**Hand-over after the customer visit: coolant pump for a machine tool tank**

The customer builds small lathes and mills. Each needs an immersion coolant pump with its own motor: it hangs from the tank lid, wet end in the liquid and motor above, and feeds the cutting zone. They take 3,000 a year. It is a middle-priced product; they compare prices, but a stopped machine costs them more than the pump.

**Delivery**
- At least 65 L/min from the open outlet, and at least 8 m of head with the valve shut.
- The operator throttles with a valve, so no valve setting may overload the motor.

**Liquid and duty**
- Water emulsion or light cutting oil, with chips up to 2 mm that pass the screen. Larger chips lie on the tank floor and must stay there.
- The level varies from 35 to 100 mm below the lid's top face. The pump must start without priming and survive running dry.
- Continuous running in a 40 °C workshop, with coolant splashing the outside.

**Fit**
- The lid has an opening for a 130 mm centring boss and four M8 bolts on a 160 mm circle. The pump goes in from above.
- At most 205 mm below the lid's top face and 215 mm above it. Nothing may reach more than 125 mm from the centre of the opening.
- At most 18 kg, as one person fits it.
- Outlet: 1/2-14 NPT female, to ASME B1.20.1, above the lid.

**Electrical**
- Three-phase, 60 Hz, 230 or 460 V, chosen at installation. The machine's starter allows 0.5 A at 460 V.
- Entry for a half-inch conduit fitting: 22.2 mm hole, locknut up to 29 mm across.
- Motor frame, terminal box and its cover must be bonded to the supply's earth.

**Service**
- Their fitters want to clean the pumping chamber with hand tools, without opening the motor.

---

### What the lid opening decides

Shut-off head is roughly u²/2g, where u is the speed of the impeller's rim. For 8 m the rim must do 12.5 m/s before any loss. A four-pole motor at 1,725 rpm then needs an impeller of 139 mm, which does not pass a 130 mm opening. A two-pole motor at 3,450 rpm needs 69 mm. I take 80 mm to cover leakage over the vanes: 14.4 m/s, 10.6 m ideal, and an estimated 9.8 m in practice. The chamber round it is 126 mm across, so it passes the opening.

The worst loads follow from this. At shut-off the chamber holds about 0.96 bar. A mean net pressure of 0.4 bar under the 80 mm disc lifts the impeller with about 200 N. I allow 35 N sideways. The motor can pull 2.5 N m before it stalls, by estimate.

### Nothing that rubs in the liquid

A bearing or seal beside the impeller would steady the shaft, but it would run in chips and then run dry. I hang the impeller on the motor's own shaft instead, with both bearings above the lid. A bought motor with a coupling would need a second set of bearings for the pump shaft.

The overhang from impeller to lower bearing is 220 mm. With a 16 mm steel shaft, 35 N bends this length by 35 × 220³ / (3 × 210,000 × 3,217) = 0.18 mm. The rim of the impeller has about 3 mm to the volute's tongue. The first critical speed is estimated at 6,700 rpm, still to be tested.

### Drawing from above, and passing chips

An inlet underneath would use the last of the liquid, but would pull chips off the floor. The inlet is therefore a 29 mm hole in the chamber's roof, round the shaft. It lies 151 mm below the lid's top face, so the lowest level still covers it by 51 mm, and the pump floods itself.

A closed impeller needs a close running ring at its inlet, where chips lodge. Mine is semi-open: a back plate with six backward-curved vanes facing the roof. The vanes are 4.5 mm high, and the narrowest passage is the 3 mm at the tongue. The vanes clear the roof by 0.5 mm at rest, set by a shim; thrust closes this to about 0.3 mm.

Low vanes with a flat outlet angle limit the power. The impeller takes an estimated 0.495 N m at most, at any flow. The motor is rated at 186 W, which is 186 / 361 = 0.515 N m.

### One casting from chamber to motor

The column joins chamber roof, flange and motor seat. One leg is hollow and serves as the riser, with a 23 mm bore; a solid strut stands opposite. A separate delivery pipe would add two joints. At 65 L/min the liquid climbs at 2.6 m/s. Between the legs the column is open, so splash falls back.

Coolant creeping up the shaft meets three obstacles: a 22 mm hole in the flange, a rubber ring on the shaft that throws it off, and an 18 mm hole under the lower bearing. The ring is about 21 mm across, so it can be pushed up through the flange.

The column, volute cover and motor housing are grey iron, sand cast, with turned or milled faces. At 3,000 a year patterns are reasonable, and cores give the riser and spiral directly. The column is moulded on its side, parted through both legs, with 1.2 degrees of draft on its plates. The cover's joint has no gasket, because what weeps returns to the tank.

### Holding a 0.3 mm air gap

The stator is 120 mm outside and 64 mm in the bore, 40 mm long; the rotor is 63.4 mm. The housing's spigot bore, stator seat and upper bearing pocket are bored in one chucking. The spigot has 0.04 mm of play on its 126 mm diameter.

The lower bearing, a 6203, holds the shaft both ways. Upward thrust goes through a circlip into its inner ring, and from its outer ring into two steel tabs. The ring stands 0.15 mm proud, so the tabs clamp it. Its width may be 0.12 mm under size, though, which leaves 0.03 mm for the pocket's depth; that tolerance or a higher step has yet to be set. The upper bearing, a 6202, floats under a wave washer and lets the shaft grow with heat.

Two M8 bolts hold the housing. Their ears stand 8 mm apart, so the turned rims meet first. At 5 N m a bolt pulls about 3.1 kN, 12 mm outside the rim, which puts about 75 MPa into the column's ear. At 25 N m it would be 375 MPa, and iron breaks. So 5 N m is the limit, and the bolts have a locking patch. The patch's drag takes part of that torque, so the real pull is lower and must be measured.

### Motor parts

Both cores are stamped from 0.5 mm electrical steel. The cage is die cast into the rotor core in A380, which conducts less well than pure aluminium; wide end rings make up for part of it. The shaft is C45, turned and ground.

A 3 mm cross pin drives the impeller. At 2.5 N m each end carries 250 N on the 10 mm nose, which is 35 MPa in shear. The impeller is investment cast in stainless steel, with thin curved vanes that are turned only on their top edges.

### Two voltages in a box on the side

On top, a box of this 38 mm depth would bring the pump to 230 mm above the lid, over the limit. It goes on the housing's side. Nine leads meet on six terminals, and moving lugs changes 460 V to 230 V. Base and cover are die-cast aluminium, and the terminal board is flame-retardant PBT.

Gaskets and paint would isolate the box. The base therefore stands on bare feet, and the cover is bonded through toothed washers on bare screw seats.

Bearings, circlip, wave washer, inserts, pins and screws are bought in standard sizes.

### Order of assembly

1. Wind the stator and press it into the housing. Shrink the rotor onto the shaft, press on the bearings and fit the circlip.
2. Lower the shaft into the column, push up the rubber ring and screw down the tabs.
3. Stick the wave washer into the housing's bearing pocket with grease, lower the housing over the rotor and tighten its bolts.
4. Under the chamber's roof, fit shim, pin, impeller, washer and screw, then key pin and volute cover.
5. Fit the box base and terminal board, connect the leads and close the cover.

### Check against the brief

| Target | Verdict |
|---|---|
| 65 L/min, open outlet | to be tested; estimate 76 |
| 8 m at shut-off | to be tested; estimate 9.8 |
| No overload at any valve setting | to be tested; the estimated margin is only 4 per cent, and oil may use it up; the impeller must then be turned down, within the spare head and flow |
| 2 mm chips | passages met, 3 mm at the narrowest; jamming to be tested |
| Chips stay on the floor | closed underside; to be tested |
| Levels of 35 to 100 mm, no priming | inlet covered, met; drawing air at low level to be tested |
| Dry running | met: nothing rubs in the wet end |
| Continuous at 40 °C, splash | to be tested |
| Lid pattern | met: 130 mm boss, four 9 mm holes on 160 mm |
| 205 mm below, 215 mm above | met: 185 and 194 |
| 125 mm from the centre | met: about 110, at the box |
| 18 kg | to be weighed; estimate 15 |
| 1/2-14 NPT | cut with a taper tap; to be gauged |
| 230 or 460 V | met, by moving lugs |
| 0.5 A at 460 V | to be tested; estimate 0.44 |
| Conduit fitting | met: 22.2 mm hole, flat seat with room for the 29 mm locknut |
| Earth bond | path provided; resistance to be tested |
| Cleaning the chamber | met: three screws from below |
| Middle price | not costed |

Besides the lower bearing's clamping, three weak spots remain. Thin swarf can wedge between vanes and roof; if it jams in the test, a thicker shim must widen the gap, at some cost in head. The motor bolts must not be overtightened; before release, spacers or thicker ears must nearly close the 8 mm gap, so that a normal torque is safe. The A380 cage costs some speed and efficiency; should current or heating prove too high, it needs purer aluminium.

design.py (build123d, millimetres) builds the pieces and their assembly, and ends with product, the parts list, where each made piece names the folder of its shop programs. Its other words: bodies: what moves as one, the first standing still; joins: how the copies of a body hold; joints: a tree, each at 0 in the pose drawn; after: joints that move first; flexible: thin and springy; order: each copy with the way it comes from, and how far; show: about six seconds of the product at work; stands: false if it is held, hung or bolted down; mounted: what a wall, door or bench holds; along: threaded on before the wire is fixed; in_place: wound, tied or threaded where it sits; yearly: how many are made in a year; spec: the ratings, loads, sizes and flows of such a product; harnesses: wires and cables with their ends, holds and runs, cut to length; tolerances: datums, sizes and fits that matter, by piece. Part 1 of 2:

FILE: design.py
"""Immersion coolant pump, 1/4 hp, 230/460 V three-phase, 3450 rpm, turning clockwise seen from above."""
from math import asin, cos, degrees, radians, sin, tan

from build123d import *


UP = (Align.CENTER, Align.CENTER, Align.MIN)
DOWN = (Align.CENTER, Align.CENTER, Align.MAX)
SLOPE = tan(radians(1.2))  # draft of the column's plates
FILLET = 3
PLAY = 0.04
CLEAR = {3: 3.4, 4: 4.5, 5: 5.5, 8: 9}  # clearance holes, by screw

# Heights
JOINT_Z = 25  # volute cover to column
ROOF_Z = 34
BOSS_Z = 181.5  # centring boss under the flange
FLANGE_Z = 185
FLANGE_TOP = 193
SEAT_Z = 223.5
MOTOR_Z = 246  # column to motor housing
BAND_Z = 266
SHOULDER_Z = 369
TOP_Z = 377

# Volute cover
CHAMBER_D = 126
COVER_RIM = 5.5
SPIRAL = (48, 55.5, 58.5, 60.5)  # outside radii: at the tongue, at +x, at -y and under the riser
TONGUE_ANGLE = 161
COVER_PCD = 114
COVER_SCREWS = (30, 150, 270)
COVER_SEAT_Z = 7
COVER_BOSS_D = 11.5
COVER_RECESS_D = 12
COVER_WALL = 4.5
KEY_ANGLE = 135  # a pin on the screws' circle lets the cover seat one way only
KEY = (3, 8)
KEY_DEPTH = 5.5
KEY_HOLE = (4, 3)

# Column
INLET_D = 29
RISER_NOSE = -26
RISER = (-62, -53, 37)  # back, heel, width
RISER_HEAD = (-76, -70, 50)  # the same over the flange, before the seat's round trims it
STRUT = (39, 6.5, 12)  # x and half axes
POST = (56.5, 6.5, 12)
FLANGE_D = 185
FLANGE_W = 167
FLANGE_CORNER = 33.5  # degrees from the middle of a side to its corner
FLANGE_PCD = 160
FLANGE_HOLE = 9
FLANGE_BORE = 22
BOSS_D = 130
OUTLET_X = -82.5
OUTLET_Z = 214
OUTLET_W = 40
OUTLET_D = 21.22  # 1/2-14 NPT (ASME B1.20.1): major diameter at the mouth
OUTLET_PITCH = 1.814
OUTLET_TAPER = 1 / 16
MOTOR_D = 140
EAR_TIP = 92
EAR_W = (35, 26)  # at the root and at the tip
EAR_BOLT_Y = 82
COLUMN_EAR = (232, 241)
HOUSING_EAR = (249, 259)

# Inside the column
RISER_X = -44
RISER_BORE = 23
MOUTH = (-48.5, 7.5, 12)  # the riser's oval mouth outside the vane tips: x and half axes
OUTLET_DEPTH = 25.1  # to the taper tap's tip; a nipple needs 13.6 of full thread
OUTLET_BORE = 18.26  # 23/32 in
SPIGOT = (126, 4)
DISH_D = 114
DISH_Z = 231
HUB_D = 54
SEAT_BORE = 18
CLIP_ROOM = (30, 3.5)

# Motor housing
CUP_D = 138.5
TOP_D = 118
PAD_X = 70
PAD_W = 57
PAD_STOCK = 1.5
PAD_LEAN = 2

# Inside the housing
ROOM_D = (116, 113)
CEILING_Z = 370
UPPER_HUB = (48, 29)  # outside and cored hole
UPPER_HUB_Z = 330
PAD_THREAD = 7.5

# Bearings: bore, outside, width, outside of the inner ring
LOWER = (17, 40, 12, 24.4)  # 6203, held both ways
UPPER = (15, 35, 11, 21.4)  # 6202, floating under the wave washer
POCKET_PLAY = 0.015
POCKET_LIMITS = (0, 0.025)  # H7
LOWER_Z = MOTOR_Z - LOWER[2]
NIP = 0.15  # the lower outer ring stands over its hub, so that the tabs clamp it
UPPER_Z = 332
WAVE = (29, 34.5, 0.4, 2)  # bore, outside, strip, fitted height
POCKET_Z = UPPER_Z + UPPER[2] + WAVE[3]
POCKET_LEAD = 1.5
TAB = (27, 14, 3)
TAB_R = 2
TAB_X = 16.5
TAB_SCREW_X = 36.5
TAB_THREAD = 10

# Stator and rotor
CORE_Z = 279
CORE_H = 40
STATOR_D = 120
STATOR_FIT = 0.08
BORE_D = 64
AIR_GAP = 0.3
SLOTS = 24
SLOT_MOUTH = 2.2
SLOT_IN = 33.2
SLOT_END = 42  # centre of the slot's round bottom
SLOT_R = 3.7
LINER_T = 0.25
LINER_CUFF = 3
WEDGE_X = 35.6  # centre of the U-shaped wedge, whose crown rests on the tooth tips
WEDGE_R = SLOT_R - LINER_T - (SLOT_END - WEDGE_X) * sin(radians(180 / SLOTS))
WEDGE_LAP = 3  # its legs lie inside the liner, for over 5 of creepage to the iron
COIL_R = (34.5, 52)
COIL_H = 20
BARS = 18
BAR = (28.2, 2.5, 22, 1.5)  # place and radius of a bar's outer and inner round
SKEW = 360 / SLOTS
RING_R = (12, 31)  # wide rings keep the slip of the A380 cage under 5 per cent
RING_H = 8

# Shaft
SHAFT_D = 16
SLINGER = (15.5, 2.6)
SLINGER_Z = 210.5

# Ends of the shaft
SHAFT_Z = (11, UPPER_Z + UPPER[2] + 1)
NOSE_D = 10
NOSE_Z = 26.25
NOSE_THREAD = 7.6
COLLAR_D = 22
ROTOR_SEAT = 20
ROTOR_FIT = 0.04
BEARING_FIT = 0.006
BEARING_LIMITS = (0.001, 0.009)  # k5
LEAD_IN = 2  # cones ahead of the press seats
RELIEF = 0.2  # grooves at the shoulders
CENTRE_D = (6, 3.5)  # 60 degree centres, at the foot and at the head
CLIP = (16.2, 1.1)  # DIN 471 groove for 17 mm
PIN = (3, 14)
PIN_HOLE = 3.1  # the pin slides out by hand for a change of shim; the ends of the hub's pocket keep it in
PIN_Z = 23.2

# Impeller: 14.4 m/s at the rim, for 9.8 m of head at shut-off.
# Its vanes are 4.5 high and leave at 17 degrees, so that no flow overloads the motor
IMPELLER_D = 80
VANES = 6
VANE_T = 2.5
VANE_PATH = ((15, 0), (28, 55), (38, 92))  # radius and angle
VANE_GAP = 0.5  # at rest, set with the shim; the thrust closes it to about 0.3
PLATE_Z = (17.5, 20)
SHIM_T = 0.25
HUB_Z = (10.5, NOSE_Z - SHIM_T)
IMPELLER_HUB = 19
PIN_POCKET = (16, 3.5, 1.25)  # length, width, corner radius
PIN_FLOOR = 21.2
END_WASHER = (5.3, 15, 1.2)

# Terminal box, in the pad's frame: x across, y up the pad, z away from the motor
BOX_Z = 322
BOX = (60, 94)
BOX_R = 3
BOX_DRAFT = 1.5
PAD_GASKET = (47, 90, 1.5)
LID_GASKET = 1
SQUEEZE = 0.8  # fitted over free thickness
BASE_H = 5.5
LID_H = 30.5
LID_SEAT = 11.3
NOTCH = 10
LID_SCREWS = (BOX[0] - NOTCH - 1, BOX[1] - NOTCH - 1)
CONDUIT_D = 22.2  # knockout size for a 1/2 in conduit fitting
CONDUIT = (-20, 13.7)

# Inside the terminal box
BOX_WALL = 2.5
LID_WALL = 1.8
NUT_SEAT = (34, 3.3)  # width and wall of the locknut's seat, which stands clear of the gasket and the base's rim
SKIM = 0.3  # cut off the faces that carry the earth bond, which stay bare
LID_SPOT = 8
TOOTHED = (3.2, 6, 0.4)
CORNER = (NOTCH + 1.5, 5)  # the screws' corner blocks, and their radius
GASKET_W = 3
BASE_SCREWS = [(x, y) for x in (-16, 16) for y in (-37, 37)]
EARTH = (16, -26)
EARTH_SEAT = (12, BOX_WALL + 0.5)
CUP = (4.3, 10, 0.8, 1.8)  # bore, outside, sheet and rim of the washer that keeps the earth wire in
FOOT = (7.5, PAD_GASKET[2] * SQUEEZE)  # under each of these screws: it seats on the pad, bare, and limits the squeeze
PAD_WINDOW = (40, 82, 4)
WASHER = (4.1, 7.6, 0.9)
LEAD_ANGLE = 135  # where the leads leave the end turns: long enough to be threaded before the stator goes in
LEAD_Y = 31
LEAD_HOLE = 20
GROMMET = (8.6, 14, 18, 2)  # bore, groove, lips, lip thickness
BOARD_Y = 6
BOARD_Z = 6.5
BOARD = (40, 26, 8)
BOARD_WALL = 2
BOARD_SCREW_X = 23
BOARD_THREAD = 4.8  # blind, as it lies over the gasket's edge
TERMINAL_PITCH = (12.5, 12.5)
TERMINALS = [(i * TERMINAL_PITCH[0], j * TERMINAL_PITCH[1] / 2) for j in (-1, 1) for i in (-1, 0, 1)]
BARRIER = (1.5, 10)  # high enough to keep a finger in the conduit hole off the screws
INSERT = (5.7, 5.7)  # drawn without the 6.3 knurl that melts into the hole
INSERT_HEAD = (7.9, 0.8)  # the lugs are clamped on it, brass on brass
INSERT_HOLE = (5.6, 6.8)
LUG_T = 0.8

# Rating plate on the top
PLATE = (64, 36, 0.5)
PLATE_R = 3
PLATE_PINS = 56
PLATE_HOLE = 2.8
STUD = (2.5, 4)
STUD_RIDGES = 2.6  # three raised ridges, drawn as a full round

# The pad leans with the draft of the cup.
PAD = Plane((PAD_X - (BOX_Z - MOTOR_Z) * tan(radians(PAD_LEAN)), 0, BOX_Z), (0, 1, 0), (cos(radians(PAD_LEAN)), 0, sin(radians(PAD_LEAN))))
BASE = PAD.offset(FOOT[1])
LID = BASE.offset(BASE_H + LID_GASKET * SQUEEZE)
TERMINAL_BOARD = Plane(BASE.location * Pos(0, BOARD_Y, BOARD_Z))


def polar(r, angle):
    return r * cos(radians(angle)), r * sin(radians(angle))


COVER_HOLES = [polar(COVER_PCD / 2, a) for a in COVER_SCREWS]
KEY_AT = polar(COVER_PCD / 2, KEY_ANGLE)


def turned(*points):
    """A solid of revolution about Z, from points of radius and height."""
    with BuildPart() as p:
        with BuildSketch(Plane.XZ):
            Polygon(*points, align=None)
        revolve(axis=Axis.Z)
    return p.part


def ring(bore, outside, z0, z1):
    return turned((bore / 2, z0), (outside / 2, z0), (outside / 2, z1), (bore / 2, z1))


# Column

def slab(z0, z1, reach=100):
    """A plate of the column, thickest on the parting plane y = 0."""
    fall = reach * SLOPE
    with BuildPart() as p:
        with BuildSketch(Plane.YZ):
            Polygon((0, z0), (reach, z0 + fall), (reach, z1 - fall), (0, z1), (-reach, z1 - fall), (-reach, z0 + fall), align=None)
        extrude(amount=reach, both=True)
    return p.part


def ears():
    root = MOTOR_D / 2 - 6
    with BuildSketch() as s:
        Polygon((EAR_W[0] / 2, root), (EAR_W[1] / 2, EAR_TIP), (-EAR_W[1] / 2, EAR_TIP), (-EAR_W[0] / 2, root), align=None)
        fillet(s.vertices().group_by(Axis.Y)[-1], FILLET)
        mirror(about=Plane.XZ)
    return s.sketch


def flange_outline():
    r = FLANGE_D / 2
    with BuildSketch() as s:
        with BuildLine():
            for a in range(0, 360, 90):
                ThreePointArc(polar(r, a - FLANGE_CORNER), polar(FLANGE_W / 2, a), polar(r, a + FLANGE_CORNER))
                ThreePointArc(polar(r, a + FLANGE_CORNER), polar(r, a + 45), polar(r, a + 90 - FLANGE_CORNER))
        make_face()
    return s.sketch


def riser_section(back, heel, width):
    """A rounded back, two flanks and a nose toward the shaft."""
    x, y = RISER_NOSE - 14.5, 16
    with BuildSketch() as s:
        with BuildLine():
            ThreePointArc((heel, width / 2), (back, 0), (heel, -width / 2))
            ThreePointArc((x, y), (RISER_NOSE, 0), (x, -y))
            for side in (1, -1):
                Line((heel, side * width / 2), (x, side * y))
        make_face()
        fillet(s.vertices().group_by(Axis.X)[0], 4)
    return s.sketch


def column_body():
    """Roof, flange and motor seat on their legs, without passages and holes."""
    r, seat, spigot = CHAMBER_D / 2, MOTOR_D / 2, (SPIGOT[0] - PLAY) / 2
    with BuildPart() as p:
        add([slab(JOINT_Z - 5, ROOF_Z), slab(BOSS_Z, FLANGE_TOP), slab(SEAT_Z, MOTOR_Z + 10)])
        for z0, z1, riser, (x, *axes) in ((JOINT_Z, FLANGE_Z, RISER, STRUT), (FLANGE_Z + 2, MOTOR_Z, RISER_HEAD, POST)):
            with BuildSketch(Plane.XY.offset(z0)):
                add(riser_section(*riser))
                with Locations((x, 0)):
                    Ellipse(*axes)
            extrude(amount=z1 - z0)
        fillet([e for e in p.edges() if e.bounding_box().size.Z < 1 and e.bounding_box().diagonal < 80], FILLET)
        add(turned((0, JOINT_Z), (r, JOINT_Z), (r, ROOF_Z - 3), (r - 0.8, ROOF_Z - 1.5), (r - 0.8, BOSS_Z - 5), (BOSS_D / 2, BOSS_Z - 5), (BOSS_D / 2, FLANGE_Z), (seat, FLANGE_Z),
                   (seat, MOTOR_Z), (spigot, MOTOR_Z), (spigot, MOTOR_Z + SPIGOT[1] - 0.5), (spigot - 0.5, MOTOR_Z + SPIGOT[1]), (0, MOTOR_Z + SPIGOT[1])), mode=Mode.INTERSECT)
        with BuildPart() as lugs:
            with BuildSketch(Plane.XY.offset(COLUMN_EAR[0] - 5)):
                add(ears())
            extrude(amount=20)
            add(slab(COLUMN_EAR[0] - EAR_BOLT_Y * SLOPE, COLUMN_EAR[1] + EAR_BOLT_Y * SLOPE), mode=Mode.INTERSECT)
            fillet([e for e in lugs.edges() if e.bounding_box().size.Z < 1], 1.5)
        fillet(p.edges(Select.NEW), 2)
        with BuildPart() as boss:
            with BuildSketch(Plane.YZ.offset(OUTLET_X)):
                with Locations((0, OUTLET_Z)):
                    Circle(OUTLET_W / 2)
                    Rectangle(OUTLET_W, OUTLET_Z - FLANGE_Z, align=(Align.CENTER, Align.MAX))
            extrude(amount=OUTLET_W / 2)
            fillet(boss.faces().sort_by(Axis.X)[0].edges().sort_by(Axis.Z)[1:], FILLET)
        fillet(p.edges(Select.NEW).filter_by_position(Axis.Z, FLANGE_TOP, MOTOR_Z), FILLET)
        with BuildPart():
            with BuildSketch(Plane.XY.offset(FLANGE_Z)):
                add(flange_outline())
            extrude(amount=10)
            add(slab(BOSS_Z, FLANGE_TOP), mode=Mode.INTERSECT)
    return p.part


def waterway(prints=0):
    """The cored passage from the volute, up the riser and out of the outlet."""
    x, *axes = MOUTH
    with BuildPart() as p:
        with BuildSketch(Plane.XY.offset(ROOF_Z)) as mouth:
            with Locations((x, 0)):
                Ellipse(*axes)
        with BuildSketch(Plane.XY.offset(ROOF_Z + 25)) as bore:
            with Locations((RISER_X, 0)):
                Circle(RISER_BORE / 2)
        loft()
        extrude(mouth.sketch, amount=JOINT_Z - ROOF_Z - prints)
        extrude(bore.sketch, amount=OUTLET_Z - ROOF_Z - 25)
        with Locations((RISER_X, 0, OUTLET_Z)):
            Sphere(RISER_BORE / 2)
        with BuildSketch(Plane.YZ.offset(RISER_X)):
            with Locations((0, OUTLET_Z)):
                Circle(OUTLET_BORE / 2 - 1.5)
        extrude(amount=OUTLET_X - RISER_X - prints)
    return p.part


def dish(hub_top=MOTOR_Z - NIP, top=MOTOR_Z + SPIGOT[1]):
    """The cored room round the lower bearing's hub."""
    with BuildPart() as p:
        with BuildSketch(Plane.XY.offset(DISH_Z)):
            Circle(DISH_D / 2)
            with BuildSketch(mode=Mode.SUBTRACT) as hub:
                Circle(HUB_D / 2)
                SlotCenterToCenter(2 * TAB_SCREW_X, TAB[1])
                fillet(hub.vertices().filter_by_position(Axis.X, -HUB_D / 2, HUB_D / 2), 5)
        extrude(amount=hub_top - DISH_Z)
        fillet(p.edges().group_by(Axis.Z)[0], FILLET)
        with Locations((0, 0, hub_top)):
            Cylinder(DISH_D / 2, top - hub_top, align=UP)
    return p.part


def make_column():
    with BuildPart() as p:
        add(column_body())
        add([waterway(), dish()], mode=Mode.SUBTRACT)
        with Locations((0, 0, ROOF_Z + 2)):
            Hole(INLET_D / 2, 12)
            with Locations(*COVER_HOLES):
                Hole(2.5, 12)  # M5
        with Locations((*KEY_AT, JOINT_Z)):
            Cylinder(KEY[0] / 2, KEY_DEPTH, align=UP, mode=Mode.SUBTRACT)
        with Locations((0, 0, FLANGE_TOP + 2)):
            Hole(FLANGE_BORE / 2, 15)
            with PolarLocations(FLANGE_PCD / 2, 4, 45):
                Hole(FLANGE_HOLE / 2, 15)
        with Locations((0, 0, MOTOR_Z)):
            for d, depth in ((LOWER[1] + POCKET_PLAY, LOWER[2]), (CLIP_ROOM[0], LOWER[2] + CLIP_ROOM[1]), (SEAT_BORE, 25)):
                Hole(d / 2, depth)
            with GridLocations(2 * TAB_SCREW_X, 0, 2, 1):
                Hole(2, TAB_THREAD)  # M4
            with GridLocations(0, 2 * EAR_BOLT_Y, 1, 2):
                Hole(4, 20)  # M8
        split(bisect_by=Plane.YZ.offset(OUTLET_X))
        with Locations(Plane.YZ.offset(OUTLET_X)), Locations((0, OUTLET_Z)):
            Cone(OUTLET_D / 2, (OUTLET_D - OUTLET_TAPER * OUTLET_DEPTH) / 2, OUTLET_DEPTH, align=UP, mode=Mode.SUBTRACT)
            Cylinder(OUTLET_BORE / 2, RISER_X - OUTLET_X, align=UP, mode=Mode.SUBTRACT)
    return p.part


# Volute cover

def spiral(inset, ramp):
    """The volute's outline, drawn in by inset, and by ramp more under the riser."""
    tongue, right, front, end = (r - inset for r in SPIRAL)
    start = Vector((right - tongue) / 2, 0) + polar((right + tongue) / 2, TONGUE_ANGLE + inset / 2)
    with BuildLine() as line:
        first = TangentArc((right, 0), start, tangent=(0, 1))
        second = TangentArc((right, 0), (0, ramp / 8 - front), tangent=(0, -1))
        third = Spline(second @ 1, (ramp - end, 0), tangents=(second % 1, (ramp / 50, 1)))
        TangentArc(third @ 1, start, tangent=third % 1)
    return Face(Wire(line.edges()))


def bowl(*rows):
    """A body lofted through volute outlines; a row is height, inset and ramp."""
    with BuildPart() as p:
        loft([Pos(0, 0, z) * spiral(inset, ramp) for z, inset, ramp in rows])
    return p.part


def volute_room():
    """The cored spiral round the impeller."""
    w = COVER_WALL
    with BuildPart() as p:
        add(bowl((w, w + 3.2, 6), (w + 1.5, w + 2, 5.3), (12, w + 0.9, 2.2), (18, w + 0.5, 0.8), (JOINT_Z + 2, w, 0)))
        with Locations(*COVER_HOLES):
            Cone(11, 5.5, JOINT_Z + 5, align=UP, mode=Mode.SUBTRACT)
    return p.part


def cover_body(stock=0):
    r, rim, top = CHAMBER_D / 2, JOINT_Z - COVER_RIM, JOINT_Z + stock
    with BuildPart() as p:
        add(bowl((0, 4.5, 8), (1.2, 2.6, 7.3), (4, 1.3, 5.3), (10, 0.7, 2.4), (JOINT_Z - 3, 0, 0)))
        with Locations((0, 0, rim)):
            Cylinder(r + 10, top - rim, align=UP)
        fillet(p.edges(Select.NEW), 2)
        add(turned((0, 0), (r - 2, 0), (r - 1.2, rim - 0.2), (r - 0.12, rim + 1), (r + stock * SLOPE, top), (0, top)), mode=Mode.INTERSECT)
        with Locations(*COVER_HOLES):
            with Locations((0, 0, COVER_SEAT_Z)):
                Cone(COVER_BOSS_D / 2 - 0.4, COVER_BOSS_D / 2, rim + 2 - COVER_SEAT_Z, align=UP)
            Cone(COVER_RECESS_D / 2 + 0.8, COVER_RECESS_D / 2, COVER_SEAT_Z, align=UP, mode=Mode.SUBTRACT)
    return p.part


def make_volute_cover():
    with BuildPart() as p:
        add(cover_body())
        add(volute_room(), mode=Mode.SUBTRACT)
        with Locations(*COVER_HOLES):
            Cylinder(CLEAR[5] / 2, JOINT_Z, align=UP, mode=Mode.SUBTRACT)
        with Locations((*KEY_AT, JOINT_Z)):
            Hole(KEY_HOLE[0] / 2, KEY_HOLE[1])
    return p.part


# Motor housing

def housing_body():
    """The cup with its pad, band and ears, still solid; it parts under the ears."""
    r, parting, top = MOTOR_D / 2, HOUSING_EAR[0], TOP_Z + 5
    with BuildSketch(Plane.XY.offset(parting)) as foot:
        with Locations((PAD_X + PAD_STOCK, 0)):
            Rectangle(24, PAD_W, align=(Align.MAX, Align.CENTER))
        fillet(foot.vertices().group_by(Axis.X)[-1], FILLET)
    with BuildPart() as band:
        add(turned((0, parting), (r, parting), (r - 0.4, BAND_Z - 0.5), (r - 2, BAND_Z + 1), (0, BAND_Z + 1)))
        with BuildPart() as lugs:
            extrude(Pos(0, 0, parting) * ears(), amount=HOUSING_EAR[1] - parting, taper=2)
            fillet(lugs.edges().group_by(Axis.Z)[-1], 1)
        fillet(band.edges(Select.NEW), 2)
    with BuildPart() as p:
        extrude(Pos(0, 0, parting) * Face(Wire.make_circle(CUP_D / 2)), amount=top - parting, taper=PAD_LEAN)
        extrude(foot.sketch, amount=top - parting, taper=PAD_LEAN)
        fillet(p.edges(Select.NEW).filter_by(lambda e: e.length > 100), 2)
        shoulder = CUP_D / 2 - (SHOULDER_Z - parting) * tan(radians(PAD_LEAN))
        add(turned((0, parting), (EAR_TIP, parting), (EAR_TIP, SHOULDER_Z), (shoulder + 0.2, SHOULDER_Z), (TOP_D / 2, TOP_Z), (0, TOP_Z)), mode=Mode.INTERSECT)
        fillet(p.edges().group_by(Axis.Z)[-1], 2)
        add(band.part)
        add(turned((0, MOTOR_Z), (r - 0.1, MOTOR_Z), (r, parting), (0, parting)))
        extrude(foot.sketch, amount=MOTOR_Z - parting, taper=PAD_LEAN)
    return p.part


def housing_room(bottom=MOTOR_Z):
    """The cored room of the housing, round the upper bearing's hub."""
    outside, hole, hub = UPPER_HUB[0] / 2, UPPER_HUB[1] / 2, UPPER_HUB_Z
    with BuildPart() as p:
        add(turned((0, bottom), (ROOM_D[0] / 2, bottom), (ROOM_D[0] / 2, CORE_Z + CORE_H), (ROOM_D[1] / 2, CEILING_Z), (outside + 1, CEILING_Z), (outside, hub), (hole, hub), (hole - 1, CEILING_Z), (0, CEILING_Z)))
        fillet(p.edges().filter_by(GeomType.CIRCLE).group_by(Axis.Z)[-1], FILLET)
    return p.part


def make_motor_housing():
    with BuildPart() as p:
        add(housing_body())
        add(housing_room(), mode=Mode.SUBTRACT)
        split(bisect_by=PAD, keep=Keep.BOTTOM)
        with Locations((0, 0, MOTOR_Z)):
            for d, z in ((SPIGOT[0], MOTOR_Z + SPIGOT[1] + 1), (STATOR_D + 1, CORE_Z - 2), (STATOR_D, CORE_Z + CORE_H), (UPPER[1] + POCKET_PLAY, POCKET_Z)):
                Cylinder(d / 2, z - MOTOR_Z, align=UP, mode=Mode.SUBTRACT)
            with GridLocations(0, 2 * EAR_BOLT_Y, 1, 2):
                Cylinder(CLEAR[8] / 2, 20, align=UP, mode=Mode.SUBTRACT)
        chamfer(p.edges().filter_by(GeomType.CIRCLE).filter_by_position(Axis.Z, UPPER_HUB_Z - 0.1, UPPER_HUB_Z + 0.1).sort_by(SortBy.RADIUS)[0], POCKET_LEAD)
        with Locations(PAD):
            with Locations((0, LEAD_Y)):
                Hole(LEAD_HOLE / 2, 18)
            with Locations(*BASE_SCREWS, EARTH):
                Hole(2, PAD_THREAD)  # M4
        with Locations((0, 0, TOP_Z)), GridLocations(PLATE_PINS, 0, 2, 1):
            Hole(STUD[0] / 2, STUD[1])
    return p.part


# Shaft and impeller

def shaft_steps():
    """Diameter, foot and head of each step, from the impeller's end."""
    lower, upper, seat = LOWER[0] + BEARING_FIT, UPPER[0] + BEARING_FIT, ROTOR_SEAT + ROTOR_FIT
    heights = (SHAFT_Z[0], NOSE_Z, LOWER_Z - 3, LOWER_Z - CLIP[1], LOWER_Z, MOTOR_Z, CORE_Z, CORE_Z + CORE_H, UPPER_Z, SHAFT_Z[1])
    return list(zip((NOSE_D - PLAY, SHAFT_D, lower, CLIP[0], lower, COLLAR_D, seat, ROTOR_SEAT - 0.5, upper), heights, heights[1:]))


def shaft_reliefs():
    """Diameter and foot of the groove at the shim's shoulder and at each ground one."""
    return [(d - 2 * RELIEF, z) for d, z in ((NOSE_D, NOSE_Z - CLIP[1]), (LOWER[0], MOTOR_Z - CLIP[1]), (ROTOR_SEAT, CORE_Z), (UPPER[0], UPPER_Z))]


def make_shaft():
    nose, stem, lead, groove, lower, collar, seat, neck, upper = shaft_steps()
    with BuildPart() as p:
        add(turned((0, SHAFT_Z[0]), *[(d / 2, z) for d, *ends in shaft_steps() for z in ends], (0, SHAFT_Z[1])))
        rims = p.edges().filter_by(GeomType.CIRCLE).sort_by(Axis.Z)
        chamfer([rims[0], rims[-1]], 0.5)
        with Locations((0, 0, lead[1])):
            Cone(stem[0] / 2, lead[0] / 2, LEAD_IN, align=DOWN)
        with Locations((0, 0, seat[2])):
            Cone(seat[0] / 2, neck[0] / 2, LEAD_IN, align=UP)
        for d, z in shaft_reliefs():
            add(ring(d, COLLAR_D, z, z + CLIP[1]), mode=Mode.SUBTRACT)
        for d, z, way in zip(CENTRE_D, SHAFT_Z, (1, -1)):
            add(turned((0, z), (d / 2, z), (0, z + way * d * cos(radians(30)))), mode=Mode.SUBTRACT)
        with Locations((0, 0, SHAFT_Z[0])):
            Cylinder(2.5, NOSE_THREAD, align=UP, mode=Mode.SUBTRACT)  # M5
        with Locations((0, 0, PIN_Z)):
            Cylinder(PIN_HOLE / 2, SHAFT_D, rotation=(0, 90, 0), mode=Mode.SUBTRACT)
    return p.part


def impeller_casting(stock=0):
    """Back plate, hub and backward-curved vanes."""
    r, foot, head = IMPELLER_D / 2, HUB_Z[0] - stock, HUB_Z[1] + stock
    with BuildLine() as camber:
        ThreePointArc(*[polar(*spot) for spot in VANE_PATH])
    with BuildSketch() as vane:
        SlotArc(camber.edge(), VANE_T)
    with BuildPart() as p:
        add(turned((0, foot), (9 - stock / 10, foot), (9, HUB_Z[0] + 0.5), (11, PLATE_Z[0]), (r, PLATE_Z[0]), (r, PLATE_Z[1]), (12, PLATE_Z[1]), (IMPELLER_HUB / 2, PLATE_Z[1] + 2.5), (IMPELLER_HUB / 2, head), (0, head)))
        with BuildSketch(Plane.XY.offset(PLATE_Z[1])):
            with PolarLocations(0, VANES):
                add(vane.sketch)
        extrude(amount=JOINT_Z - VANE_GAP - PLATE_Z[1] + stock)
        fillet([e for e in p.edges() if abs(e.center().Z - PLATE_Z[1]) < 0.01 and not e.is_closed], 0.6)
    return p.part


def make_impeller():
    with BuildPart() as p:
        add(impeller_casting())
        Cylinder(NOSE_D / 2, HUB_Z[1], align=UP, mode=Mode.SUBTRACT)
        with BuildSketch(Plane.XY.offset(PIN_FLOOR)):
            RectangleRounded(*PIN_POCKET)
        extrude(amount=HUB_Z[1] - PIN_FLOOR, mode=Mode.SUBTRACT)
    return p.part


def make_bearing_tab():
    with BuildPart() as p:
        with BuildSketch():
            RectangleRounded(*TAB[:2], TAB_R, align=(Align.MIN, Align.CENTER))
            with Locations((TAB_SCREW_X - TAB_X, 0)):
                Circle(CLEAR[4] / 2, mode=Mode.SUBTRACT)
        extrude(amount=TAB[2])
    return p.part


# Stator and rotor

def slot_room(inset=0, start=SLOT_IN):
    """One stator slot on the x axis; the teeth beside it have parallel flanks."""
    r, lean = SLOT_R - inset, radians(180 / SLOTS)
    x, y = SLOT_END - r * sin(lean), r * cos(lean)
    w = y - (x - start) * tan(lean)
    with BuildSketch() as s:
        with BuildLine():
            Polyline((x, y), (start, w), (start, -w), (x, -y))
            ThreePointArc((x, y), (SLOT_END + r, 0), (x, -y))
        make_face()
    return s.sketch


def make_stator_core(stock=0):
    with BuildPart() as p:
        with BuildSketch():
            Circle((STATOR_D + STATOR_FIT) / 2 + stock)
            Circle(BORE_D / 2 - stock, mode=Mode.SUBTRACT)
            with PolarLocations(0, SLOTS):
                add(slot_room(), mode=Mode.SUBTRACT)
            with PolarLocations(SLOT_IN, SLOTS):
                Rectangle(4, SLOT_MOUTH, mode=Mode.SUBTRACT)
        extrude(amount=CORE_H)
    return p.part


def make_slot_liner():
    with BuildPart() as p:
        with BuildSketch(Plane.XY.offset(-LINER_CUFF)):
            add(slot_room())
            add(slot_room(LINER_T), mode=Mode.SUBTRACT)
        extrude(amount=CORE_H + 2 * LINER_CUFF)
    return p.part


def pear(outer, big, inner, small):
    """Two rounds on the x axis, by place and radius, and their tangents."""
    lean = degrees(asin((big - small) / (outer - inner)))
    (x0, y0), (x1, y1) = polar(big, 90 + lean), polar(small, 90 + lean)
    with BuildSketch() as s:
        with BuildLine():
            ThreePointArc((outer + x0, y0), (outer + big, 0), (outer + x0, -y0))
            ThreePointArc((inner + x1, y1), (inner - small, 0), (inner + x1, -y1))
            for side in (1, -1):
                Line((outer + x0, side * y0), (inner + x1, side * y1))
        make_face()
    return s.sketch


def lined_room(inset=0):
    """The room inside the liner, as far as the wedge's crown."""
    return pear(SLOT_END, SLOT_R - LINER_T - inset, WEDGE_X, WEDGE_R - inset)


def wedge_section():
    with BuildSketch() as s:
        add(lined_room())
        add(lined_room(LINER_T), mode=Mode.SUBTRACT)
        with Locations((WEDGE_X, 0)):
            Rectangle(2 * WEDGE_LAP, 2 * SLOT_R, mode=Mode.INTERSECT)
    return s.sketch


def make_slot_wedge():
    with BuildPart() as p:
        with BuildSketch(Plane.XY.offset(-LINER_CUFF)):
            add(wedge_section())
        extrude(amount=CORE_H + 2 * LINER_CUFF)
    return p.part


def make_winding():
    """The room of the coils, with the phase paper and the lacing of their end turns"""
    side = lined_room() - wedge_section()
    with BuildPart() as p:
        for z in (-LINER_CUFF - COIL_H, CORE_H + LINER_CUFF):
            add(ring(2 * COIL_R[0], 2 * COIL_R[1], z, z + COIL_H))
        rims = p.edges().filter_by(GeomType.CIRCLE)
        fillet([e for e in rims if e.radius > COIL_R[0] + 1 or abs(e.center().Z - CORE_H / 2) > CORE_H], 4)
        with BuildSketch(Plane.XY.offset(-LINER_CUFF)):
            with PolarLocations(0, SLOTS):
                add(side)
        extrude(amount=CORE_H + 2 * LINER_CUFF)
    return p.part


def rotor_bars():
    """Pear-shaped bars, skewed by one stator slot."""
    bar = Solid.extrude_linear_with_rotation(pear(*BAR).face(), (0, 0, 0), (0, 0, CORE_H), SKEW)
    return [bar.rotate(Axis.Z, 360 / BARS * k) for k in range(BARS)]


def make_rotor_core(stock=0):
    with BuildPart() as p:
        add(ring(ROTOR_SEAT - 2 * stock, BORE_D - 2 * AIR_GAP + 2 * stock, 0, CORE_H))
        add(rotor_bars(), mode=Mode.SUBTRACT)
    return p.part


def end_rings():
    return [turned((RING_R[0], z), (RING_R[1], z), (RING_R[1] - 0.4, z + h), (RING_R[0] + 0.6, z + h)) for z, h in ((0, -RING_H), (CORE_H, RING_H))]


def make_rotor_cage():
    with BuildPart() as p:
        add(end_rings() + rotor_bars())
    return p.part


# Terminal box

def box_outline(inset=0):
    with BuildSketch() as s:
        RectangleRounded(BOX[0] - 2 * inset, BOX[1] - 2 * inset, BOX_R)
    return s.sketch


def box_corners(size, radius):
    with BuildSketch() as s:
        with GridLocations(*BOX, 2, 2):
            RectangleRounded(2 * size, 2 * size, radius)
    return s.sketch


def base_body(stock=0):
    with BuildPart() as p:
        with BuildSketch(Plane.XY.offset(BASE_H)):
            add(box_outline())
        extrude(amount=-BASE_H, taper=BOX_DRAFT)
        fillet(p.edges().group_by(Axis.Z)[0], 1.5)
        with Locations(*BASE_SCREWS, EARTH):
            Cone(FOOT[0] / 2 - 0.1, FOOT[0] / 2, FOOT[1] + stock, align=DOWN)
    return p.part


def base_casting(stock=0):
    """A shallow tray with pads for the cover, the terminal board and the earth wire."""
    with BuildPart() as p:
        add(base_body(stock))
        with BuildPart(mode=Mode.SUBTRACT) as room:
            with BuildSketch(Plane.XY.offset(BASE_H)) as plan:
                add(box_outline(BOX_WALL + 0.5))
                add(box_corners(NOTCH, 4), mode=Mode.SUBTRACT)
                with Locations((0, BOARD_Y)), GridLocations(BOX[0], 0, 2, 1):
                    SlotCenterToCenter(BOX[0] - 2 * BOARD_SCREW_X, 7, mode=Mode.SUBTRACT)
            extrude(amount=BOX_WALL - BASE_H, taper=4)
            fillet(room.edges().group_by(Axis.Z)[0], 0.8)
        with Locations((0, LEAD_Y)):
            Cone(GROMMET[1] / 2, GROMMET[1] / 2 + 0.15, BOX_WALL, align=UP, mode=Mode.SUBTRACT)
        with Locations((0, BOARD_Y, BASE_H)), GridLocations(2 * BOARD_SCREW_X, 0, 2, 1):
            Cone(3.4, 3.3, BOARD_Z - BASE_H, align=UP)
        with Locations((*EARTH, BOX_WALL)):
            Cone(EARTH_SEAT[0] / 2 + 0.1, EARTH_SEAT[0] / 2, EARTH_SEAT[1] + stock - BOX_WALL, align=UP)
    return p.part


def make_box_base():
    with BuildPart() as p:
        add(base_casting())
        with Locations((0, 0, BASE_H)):
            with GridLocations(*LID_SCREWS, 2, 2):
                Hole(1.5)  # M3
            with Locations((0, BOARD_Y, BOARD_Z - BASE_H)), GridLocations(2 * BOARD_SCREW_X, 0, 2, 1):
                Hole(1.5, BOARD_THREAD)  # M3
            with Locations(*BASE_SCREWS, EARTH):
                Hole(CLEAR[4] / 2)
    return p.part


def lid_body():
    with BuildPart() as p:
        extrude(box_outline(), amount=LID_H, taper=1)
        with BuildSketch(Plane.XY.offset(LID_SEAT + SKIM)):
            add(box_corners(NOTCH, 3))
        extrude(amount=LID_H, taper=-BOX_DRAFT, mode=Mode.SUBTRACT)
        uprights = [e for e in p.edges() if e.bounding_box().size.Z > 10 and e.bounding_box().min.Z > LID_SEAT]
        fillet([e for e in uprights if min(BOX[0] / 2 - abs(e.center().X), BOX[1] / 2 - abs(e.center().Y)) < 1], 1.6)
        fillet(p.edges().group_by(Axis.Z)[-1], 1.5)
    return p.part


def lid_room():
    with BuildPart() as p:
        extrude(box_outline(LID_WALL), amount=LID_H - LID_WALL, taper=BOX_DRAFT)
        extrude(box_corners(*CORNER), amount=LID_H, taper=-BOX_DRAFT, mode=Mode.SUBTRACT)
        fillet(p.edges().group_by(Axis.Z)[-1], 1)
        with BuildSketch():
            with Locations((-BOX[0] / 2, CONDUIT[0])):
                RectangleRounded(2 * NUT_SEAT[1], NUT_SEAT[0], 1)
        extrude(amount=LID_H, taper=-BOX_DRAFT, mode=Mode.SUBTRACT)
        with GridLocations(*LID_SCREWS, 2, 2):
            Cone(CLEAR[3] / 2 + 0.4, CLEAR[3] / 2, LID_SEAT + SKIM, align=UP)
    return p.part


def conduit_hole(length=5):
    with BuildPart() as p:
        with Locations(Plane.YZ.offset(-BOX[0] / 2 + 5)), Locations(CONDUIT):
            Cylinder(CONDUIT_D / 2, length, align=DOWN)
    return p.part


def make_box_cover():
    with BuildPart() as p:
        add(lid_body())
        add([lid_room(), conduit_hole()], mode=Mode.SUBTRACT)
        with Locations((0, 0, LID_SEAT)), GridLocations(*LID_SCREWS, 2, 2):
            Cylinder(LID_SPOT / 2, 2 * SKIM, align=UP, mode=Mode.SUBTRACT)
    return p.part


def make_pad_gasket():
    with BuildPart() as p:
        with BuildSketch():
            RectangleRounded(*PAD_GASKET[:2], BOX_R)
            RectangleRounded(*PAD_WINDOW, mode=Mode.SUBTRACT)
        extrude(amount=PAD_GASKET[2])
    return p.part


def make_cover_gasket():
    with BuildPart() as p:
        with BuildSketch():
            add(box_outline())
            with BuildSketch(mode=Mode.SUBTRACT):
                add(box_outline(GASKET_W))
                add(box_corners(*CORNER), mode=Mode.SUBTRACT)
            with GridLocations(*LID_SCREWS, 2, 2):
                Circle(CLEAR[3] / 2, mode=Mode.SUBTRACT)
        extrude(amount=LID_GASKET)
    return p.part


def make_terminal_board():
    """A deck on hollow posts, with barriers between its six terminals."""
    deck = BOARD[2] - BOARD_WALL
    feet = [(-BOARD_SCREW_X, 0), (BOARD_SCREW_X, 0)]
    with BuildPart() as p:
        with BuildSketch(Plane.XY.offset(deck)):
            RectangleRounded(*BOARD[:2], 1)
            SlotCenterToCenter(2 * BOARD_SCREW_X, 7)
        extrude(amount=BOARD_WALL)
        with BuildSketch(Plane.XY.offset(deck)):
            with Locations(*TERMINALS):
                Circle(INSERT_HOLE[0] / 2 + BOARD_WALL + 0.4)
            with Locations(*feet):
                Circle(3.4)
        extrude(amount=-deck, taper=1)
        with BuildSketch(Plane.XY.offset(BOARD[2])):
            Rectangle(3 * TERMINAL_PITCH[0], BARRIER[0])
            with GridLocations(TERMINAL_PITCH[0], 0, 4, 1):
                Rectangle(BARRIER[0], BOARD[1] - 1)
        extrude(amount=BARRIER[1], taper=1)
        with Locations((0, 0, BOARD[2])):
            with Locations(*TERMINALS):
                Hole(INSERT_HOLE[0] / 2, INSERT_HOLE[1])
            with Locations(*feet):
                Hole(CLEAR[3] / 2)
    return p.part


def make_rating_plate():
    with BuildPart() as p:
        with BuildSketch():
            RectangleRounded(*PLATE[:2], PLATE_R)
            with GridLocations(PLATE_PINS, 0, 2, 1):
                Circle(PLATE_HOLE / 2, mode=Mode.SUBTRACT)
        extrude(amount=PLATE[2])
    return p.part


# Bought parts

def pan_screw(d, length):
    """ISO 7045, with its cross recess."""
    across, high = {3: (5.6, 2.4), 4: (8, 3.1), 5: (9.5, 3.7)}[d]
    with BuildPart() as p:
        Cylinder(across / 2, high, align=UP)
        fillet(p.edges().sort_by(Axis.Z)[-1], 0.55 * high)
        Cylinder(d / 2, length, align=DOWN)
        with BuildPart(mode=Mode.SUBTRACT):
            with Locations((0, 0, high)):
                Box(d, 0.2 * d, high, align=DOWN)
                Box(0.2 * d, d, high, align=DOWN)
                Cone(0.1 * d, 0.5 * d, 0.7 * high, align=DOWN, mode=Mode.INTERSECT)
    return p.part


def hex_bolt(d=8, length=30, flats=13, high=5.3):
    with BuildPart() as p:
        with BuildSketch():
            RegularPolygon(flats / 2, 6, major_radius=False)
        extrude(amount=high)
        add(turned((0, 0), (flats, 0), (flats, high - 0.58 * flats / 2), (flats / 2, high), (0, high)), mode=Mode.INTERSECT)
        Cylinder(d / 2, length, align=DOWN)
        chamfer(p.edges().sort_by(Axis.Z)[0], 0.6)
    return p.part


def button_screw(d=5, length=8, across=9.5, flange=11.8, high=2.75):
    """ISO 7380-2: its flange is wider than the impeller's bore."""
    with BuildPart() as p:
        add(turned((0, -length), (d / 2, -length), (d / 2, 0), (flange / 2, 0), (flange / 2, 1), (across / 2, 1), (0.39 * across, 0.72 * high), (0.2 * across, high), (0, high)))
        with BuildSketch(Plane.XY.offset(high)):
            RegularPolygon(1.5, 6, major_radius=False)
        extrude(amount=-2, mode=Mode.SUBTRACT)
    return p.part


def lock_washer():
    """DIN 127, pressed flat."""
    with BuildPart() as p:
        add(ring(*WASHER[:2], 0, WASHER[2]))
        Box(WASHER[1], 0.4, WASHER[2], align=(Align.MIN, Align.CENTER, Align.MIN), mode=Mode.SUBTRACT)
    return p.part


def toothed_washer():
    """DIN 6797 A, pressed flat."""
    bore, outside, thickness = TOOTHED
    with BuildPart() as p:
        add(ring(bore, outside, 0, thickness))
        with PolarLocations(outside / 2, 6):
            Box(1.4, 1.2, thickness, align=UP, mode=Mode.SUBTRACT)
    return p.part


def cup_washer():
    bore, outside, sheet, rim = CUP
    with BuildPart() as p:
        add(ring(outside - 2 * sheet, outside, 0, rim))
        Box(outside, bore, rim, align=(Align.MAX, Align.CENTER, Align.MIN), mode=Mode.SUBTRACT)
        add(ring(bore, outside, 0, sheet))
    return p.part


def terminal_insert():
    return ring(4, INSERT[0], -INSERT[1], 0) + ring(4, INSERT_HEAD[0], 0, INSERT_HEAD[1])


def spring_pin(d, length):
    """ISO 8752, nearly closed by its hole."""
    with BuildPart() as p:
        add(ring(0.6 * d, d + 0.08, 0, length))
        Box(d, 0.3, length, align=(Align.MIN, Align.CENTER, Align.MIN), mode=Mode.SUBTRACT)
    return p.part


def dowel_pin(d, length):
    """ISO 2338."""
    with BuildPart() as p:
        Cylinder(d / 2, length, align=UP)
        chamfer(p.edges().filter_by(GeomType.CIRCLE), 0.3)
    return p.part


def drive_stud():
    return turned((0, -STUD[1]), (STUD_RIDGES / 2, -STUD[1]), (STUD_RIDGES / 2, 0), (2.3, 0), (1.9, 0.9), (1, 1.4), (0, 1.5))


def bearing_rings(bore, outside, width, inner):
    balls, race = (Pos(0, 0, width / 2) * Torus(inner / 2 - 1, r) for r in (2.5, 2.53))
    return ring(bore, inner, 0, width) + (balls - ring(0, inner - 1, 0, width)), ring(inner + 0.5, outside, 0, width) - race


def circlip():
    with BuildPart() as p:
        with BuildSketch():
            Circle(10.3)
            with Locations((10, 0)):
                RectangleRounded(4.5, 8.5, 1.5)
                Rectangle(8, 1.2, mode=Mode.SUBTRACT)
                with GridLocations(0, 4.8, 1, 2):
                    Circle(0.85, mode=Mode.SUBTRACT)
            Circle(CLIP[0] / 2, mode=Mode.SUBTRACT)
        extrude(amount=1)
    return p.part


def wave_washer():
    """Three waves, drawn 0.15 into the ring and the pocket floor that they press on."""
    bore, outside, strip, fitted = WAVE
    rise = (fitted - strip) / 2
    rims = [Edge.make_spline([Vector(*polar(d / 2, a), rise + (rise + 0.15) * cos(radians(3 * a))) for a in range(0, 360, 15)], periodic=True) for d in (bore, outside)]
    return Solid.extrude(Face.make_surface_from_curves(*rims), (0, 0, strip))


def slinger():
    with BuildPart() as p:
        Torus((SLINGER[0] + SLINGER[1]) / 2, SLINGER[1] / 2)
    return p.part


def grommet():
    bore, groove, lips = (d / 2 for d in GROMMET[:3])
    lip = GROMMET[3]
    return turned((bore, -lip), (lips, -lip), (lips, 0), (groove, 0), (groove, BOX_WALL), (lips, BOX_WALL), (lips, BOX_WALL + lip), (bore, BOX_WALL + lip))

if __name__ == "__main__":
    pad, base, lid, board = PAD.location, BASE.location, LID.location, TERMINAL_BOARD.location
    core, flip = Pos(0, 0, CORE_Z), Rot(180, 0, 0)
    slots = [core * Rot(0, 0, 360 / SLOTS * k) for k in range(SLOTS)]
    sides = [Rot(0, 0, 0), Rot(0, 0, 180)]
    lower, upper = bearing_rings(*LOWER), bearing_rings(*UPPER)
    liner, wedge, tab, washer = make_slot_liner(), make_slot_wedge(), make_bearing_tab(), lock_washer()
    earth = base * Pos(*EARTH, EARTH_SEAT[1])
    seats = [*(base * Pos(x, y, BOX_WALL) for x, y in BASE_SCREWS), earth * Pos(0, 0, CUP[2])]
    corners = [lid * spot * Pos(0, 0, LID_SEAT) for spot in GridLocations(*LID_SCREWS, 2, 2)]
    lugs = [board * Pos(x, y, BOARD[2] + INSERT_HEAD[1] + LUG_T * (2 if y < 0 else 1)) for x, y in TERMINALS]
    over_washer = Pos(0, 0, WASHER[2])
    m3x12, m3x18, m4x8, m4x10, m5x25 = pan_screw(3, 12), pan_screw(3, 18), pan_screw(4, 8), pan_screw(4, 10), pan_screw(5, 25)
    assembly = Compound(children=[
        make_column(),  # Column-1
        make_volute_cover(),  # Volute cover-1
        Pos(*KEY_AT, JOINT_Z + KEY_DEPTH) * flip * spring_pin(*KEY),  # Key pin-1
        *[Pos(x, y, COVER_SEAT_Z) * flip * m5x25 for x, y in COVER_HOLES],  # Volute screw
        make_motor_housing(),  # Motor housing-1
        *[side * Pos(0, EAR_BOLT_Y, HOUSING_EAR[1]) * hex_bolt() for side in sides],  # Motor bolt
        core * make_stator_core(),  # Stator core-1
        *[slot * liner for slot in slots],  # Slot liner
        *[slot * wedge for slot in slots],  # Slot wedge
        core * make_winding(),  # Winding-1
        make_shaft(),  # Shaft-1
        core * make_rotor_core(),  # Rotor core-1
        core * make_rotor_cage(),  # Rotor cage-1
        Pos(0, 0, LOWER_Z) * lower[0],  # Lower bearing inner ring-1
        Pos(0, 0, LOWER_Z) * lower[1],  # Lower bearing outer ring-1
        Pos(0, 0, UPPER_Z) * upper[0],  # Upper bearing inner ring-1
        Pos(0, 0, UPPER_Z) * upper[1],  # Upper bearing outer ring-1
        Pos(0, 0, LOWER_Z - 1) * circlip(),  # Circlip-1
        Pos(0, 0, UPPER_Z + UPPER[2]) * wave_washer(),  # Wave washer-1
        *[side * Pos(TAB_X, 0, MOTOR_Z) * tab for side in sides],  # Bearing tab
        *[side * Pos(TAB_SCREW_X, 0, MOTOR_Z + TAB[2]) * m4x10 for side in sides],  # Tab screw
        Pos(0, 0, SLINGER_Z) * slinger(),  # Slinger-1
        Pos(0, 0, HUB_Z[1]) * ring(NOSE_D, SHAFT_D, 0, SHIM_T),  # Shim-1
        Pos(-PIN[1] / 2, 0, PIN_Z) * Rot(0, 90, 0) * dowel_pin(*PIN),  # Drive pin-1
        make_impeller(),  # Impeller-1
        Pos(0, 0, HUB_Z[0] - END_WASHER[2]) * ring(*END_WASHER[:2], 0, END_WASHER[2]),  # Impeller washer-1
        Pos(0, 0, HUB_Z[0] - END_WASHER[2]) * flip * button_screw(),  # Impeller screw-1
        pad * Pos(0, 0, -PAD_GASKET[2] * (1 - SQUEEZE) / 2) * make_pad_gasket(),  # Pad gasket-1
        base * make_box_base(),  # Box base-1
        base * Pos(0, LEAD_Y) * grommet(),  # Grommet-1
        *[spot * washer for spot in seats + lugs],  # Lock washer
        *[seat * over_washer * m4x10 for seat in seats[:-1]],  # Base screw
        earth * cup_washer(),  # Earth washer-1
        seats[-1] * over_washer * pan_screw(4, 12),  # Earth screw-1
        board * make_terminal_board(),  # Terminal board-1
        *[board * side * Pos(BOARD_SCREW_X, 0, BOARD[2]) * m3x12 for side in sides],  # Board screw
        *[board * Pos(x, y, BOARD[2]) * terminal_insert() for x, y in TERMINALS],  # Terminal insert
        *[spot * over_washer * m4x8 for spot in lugs],  # Terminal screw
        lid * Pos(0, 0, -LID_GASKET * (1 + SQUEEZE) / 2) * make_cover_gasket(),  # Cover gasket-1
        lid * make_box_cover(),  # Box cover-1
        *[spot * toothed_washer() for spot in corners],  # Cover washer
        *[spot * Pos(0, 0, TOOTHED[2]) * m3x18 for spot in corners],  # Cover screw
        Pos(0, 0, TOP_Z) * make_rating_plate(),  # Rating plate-1
        *[side * Pos(PLATE_PINS / 2, 0, TOP_Z + PLATE[2]) * drive_stud() for side in sides],  # Plate stud
    ])


def copies(name, count):
    return [f"{name}-{k + 1}" for k in range(count)]


def made(name, material, finish):
    return {name: {"folder": name.lower().replace(" ", "_"), "material": material, "finish": finish}}


def put(names, way, travel):
    return {"put": [names] if isinstance(names, str) else names, "from": list(way), "travel": travel}


def fitted(d, z, drawn, limits):
    """A round seat that is drawn over its nominal diameter d, and is held between these limits on d."""
    return {"at": [(d + drawn) / 2, 0, z], "size": [round(limit - drawn, 3) for limit in limits]}


def in_box(x, y, z):
    return list(BASE.from_local_coords((x, y, z)))


def lug(lead):
    """Joined for 460 V: leads 1 to 3 wait for the supply on the upper row, and 4-7, 5-8 and 6-9 pair up on the lower.
    For 230 V, 7 to 9 move up to 1 to 3, and 4 to 6 gather on the lower middle terminal."""
    terminal = (lead - 1) % 3 + 3 * (lead <= 3)
    x, y = TERMINALS[terminal]
    out = PAD.y_dir * (1 if y > 0 else -1) + PAD.x_dir * 0.2 * SPLAY[lead - 1]
    return {"on": f"Terminal insert-{terminal + 1}", "by": "ring M4", "at": in_box(x, BOARD_Y + y, BOARD_Z + BOARD[2] + INSERT_HEAD[1] + LUG_T * (lead > 6)),
            "out": list(out.normalized()), "row": list(PAD.z_dir), "fitted_in_place": True}


def route(lead):
    """The long leads lie along the barriers, and leave the screws and the conduit's mouth free."""
    x = max(TERMINALS[(lead - 1) % 3][0] + 4.5 * SPLAY[lead - 1], -TERMINAL_PITCH[0] / 2)
    return ["grommet", LEAD_LENGTHS[lead - 1], *(in_box(x, y, 29) for y in (20, -9) if lead > 3), f"T{lead}"]


LEADS = range(1, 10)
LEAD_LENGTHS = (30, 21, 30, 90, 90, 90, 90, 90, 90)
SPLAY = (0, 0, 0, -1, -1, -1, 1, 1, 1)
NETS = ("L1", "L2", "L3", "U", "V", "W", "U", "V", "W")
GREY = "#6f7774 paint"
ABOVE, BELOW, OUT = (0, 0, 1), (0, 0, -1), tuple(PAD.z_dir)

product = {
    "name": "Immersion coolant pump",
    "yearly": 3000,
    "pieces": {
        **made("Column", "cast iron", GREY),
        **made("Volute cover", "cast iron", GREY),
        **made("Motor housing", "cast iron", GREY),
        **made("Shaft", "steel C45", GREY),
        **made("Impeller", "stainless steel 304", "stainless steel"),
        **made("Stator core", "electrical steel M400-50A", "dark grey paint"),
        **made("Slot liner", "polyester film", "white plastic"),
        **made("Slot wedge", "polyester film", "white plastic"),
        **made("Winding", "copper winding", "copper"),
        **made("Rotor core", "electrical steel M400-50A", "blackened steel"),
        **made("Rotor cage", "aluminium A380", "aluminium"),
        **made("Bearing tab", "structural steel S355", "zinc steel"),
        **made("Box base", "aluminium A380", GREY),
        **made("Box cover", "aluminium A380", GREY),
        **made("Pad gasket", "rubber NBR", "black rubber"),
        **made("Cover gasket", "rubber NBR", "black rubber"),
        **made("Terminal board", "PBT-GF30 V0", "black plastic"),
        **made("Rating plate", "aluminium 5052-H32", "aluminium"),
        "Lower bearing inner ring": {"bought": "BEARING 6203-2RS C3", "material": "bearing steel 100Cr6", "finish": "steel"},  # both bearings sealed and greased for life
        "Lower bearing outer ring": {"bought": "BEARING 6203-2RS C3", "material": "bearing steel 100Cr6", "finish": "steel"},
        "Upper bearing inner ring": {"bought": "BEARING 6202-2RS C3", "material": "bearing steel 100Cr6", "finish": "steel"},
        "Upper bearing outer ring": {"bought": "BEARING 6202-2RS C3", "material": "bearing steel 100Cr6", "finish": "steel"},
        "Circlip": {"bought": "circlip DIN 471 17 x 1", "material": "spring steel", "finish": "blackened steel", "flexible": True},
        "Wave washer": {"bought": "wave washer 34.5 x 29 x 0.4, 3 high, for bearing 6202", "material": "spring steel", "finish": "blackened steel", "flexible": True},
        "Slinger": {"bought": "ORING 15.5x2.6", "material": "rubber NBR", "finish": "black rubber"},
        "Shim": {"bought": "shim ring DIN 988 10 x 16 x 0.25", "material": "stainless steel 304", "finish": "stainless steel"},
        "Drive pin": {"bought": "ISO2338 3x14", "material": "stainless steel 303", "finish": "stainless steel"},
        "Key pin": {"bought": "spring pin ISO 8752 3 x 8", "material": "stainless spring steel 301", "finish": "stainless steel"},
        "Impeller washer": {"bought": "large washer DIN 9021 5.3 x 15 x 1.2", "material": "stainless steel 304", "finish": "stainless steel"},
        "Impeller screw": {"bought": "flanged button screw ISO 7380-2 M5 x 8 with locking patch", "material": "stainless steel 304", "finish": "stainless steel",
                           "threads": [{"male": True, "d": 5, "pitch": 0.8, "from": [0, 0, 0], "to": [0, 0, -8]}]},
        "Volute screw": {"bought": "ISO7045 M5x25 with locking patch", "material": "stainless steel 304", "finish": "stainless steel"},
        "Motor bolt": {"bought": "ISO4017 M8x30 with locking patch", "finish": GREY},  # 5 N m at most, as the ears stand apart
        "Tab screw": {"bought": "ISO7045 M4x10 with locking patch"},
        "Base screw": {"bought": "ISO7045 M4x10"},
        "Earth screw": {"bought": "ISO7045 M4x12"},  # takes the supply's earth wire
        "Earth washer": {"bought": "terminal cup washer M4, tinned", "material": "brass C260", "finish": "zinc steel"},
        "Lock washer": {"bought": "spring lock washer DIN 127 B4", "material": "spring steel", "finish": "zinc steel"},
        "Board screw": {"bought": "ISO7045 M3x12 with locking patch"},
        "Cover screw": {"bought": "ISO7045 M3x18"},
        "Cover washer": {"bought": "toothed lock washer DIN 6797 A 3.2", "material": "spring steel", "finish": "zinc steel"},  # earths the cover through its screws
        "Terminal insert": {"bought": "headed heat-set insert M4, knurled 6.3 for a 5.6 hole", "material": "brass C360", "finish": "brass",
                            "threads": [{"male": False, "d": 4, "pitch": 0.7, "from": [0, 0, INSERT_HEAD[1]], "to": [0, 0, -INSERT[1]]}]},
        "Terminal screw": {"bought": "ISO7045 M4x8", "finish": "brass"},
        "Grommet": {"bought": "cable grommet for a 14 mm hole", "material": "rubber NBR", "finish": "black rubber"},
        "Plate stud": {"bought": "grooved drive stud ISO 8746 2.5 x 4", "material": "stainless steel 304", "finish": "stainless steel"},
    },
    "bodies": {
        "frame": ["Column-1"],
        "rotor": ["Shaft-1", "Rotor core-1", "Rotor cage-1", "Lower bearing inner ring-1", "Upper bearing inner ring-1", "Circlip-1", "Slinger-1",
                  "Shim-1", "Drive pin-1", "Impeller-1", "Impeller washer-1", "Impeller screw-1"],
    },
    "joins": [
        ["Stator core-1", "Motor housing-1", "press"],
        *[[name, "Winding-1", "glue"] for name in copies("Slot liner", SLOTS) + copies("Slot wedge", SLOTS)],  # the winding's varnish
        *[[name, "Stator core-1", "glue"] for name in copies("Slot liner", SLOTS)],
        ["Rotor cage-1", "Rotor core-1", "overmould"],
        *[[name, "Shaft-1", "press"] for name in ("Rotor core-1", "Lower bearing inner ring-1", "Upper bearing inner ring-1")],
        ["Slinger-1", "Shaft-1", "press"],  # stretched on
        ["Circlip-1", "Shaft-1", "snap"],
        ["Key pin-1", "Column-1", "press"],
        ["Grommet-1", "Box base-1", "snap"],
        *[[name, "Terminal board-1", "press"] for name in copies("Terminal insert", 6)],  # knurled, and set hot
        *[[name, "Motor housing-1", "press"] for name in copies("Plate stud", 2)],
    ],
    "joints": [{"name": "spin", "type": "hinge", "on": "frame", "moves": "rotor", "at": [0, 0, LOWER_Z + LOWER[2] / 2], "axis": [0, 0, -1]}],
    "tolerances": {
        "Shaft": {"features": [fitted(LOWER[0], LOWER_Z + LOWER[2] / 2, BEARING_FIT, BEARING_LIMITS), fitted(UPPER[0], UPPER_Z + UPPER[2] / 2, BEARING_FIT, BEARING_LIMITS)]},
        "Column": {"features": [fitted(LOWER[1], LOWER_Z + LOWER[2] / 2, POCKET_PLAY, POCKET_LIMITS)]},
        "Motor housing": {"features": [fitted(UPPER[1], UPPER_Z + UPPER[2] / 2, POCKET_PLAY, POCKET_LIMITS), {"at": [STATOR_D / 2, 0, CORE_Z + CORE_H / 2], "size": "H7"}]},
    },
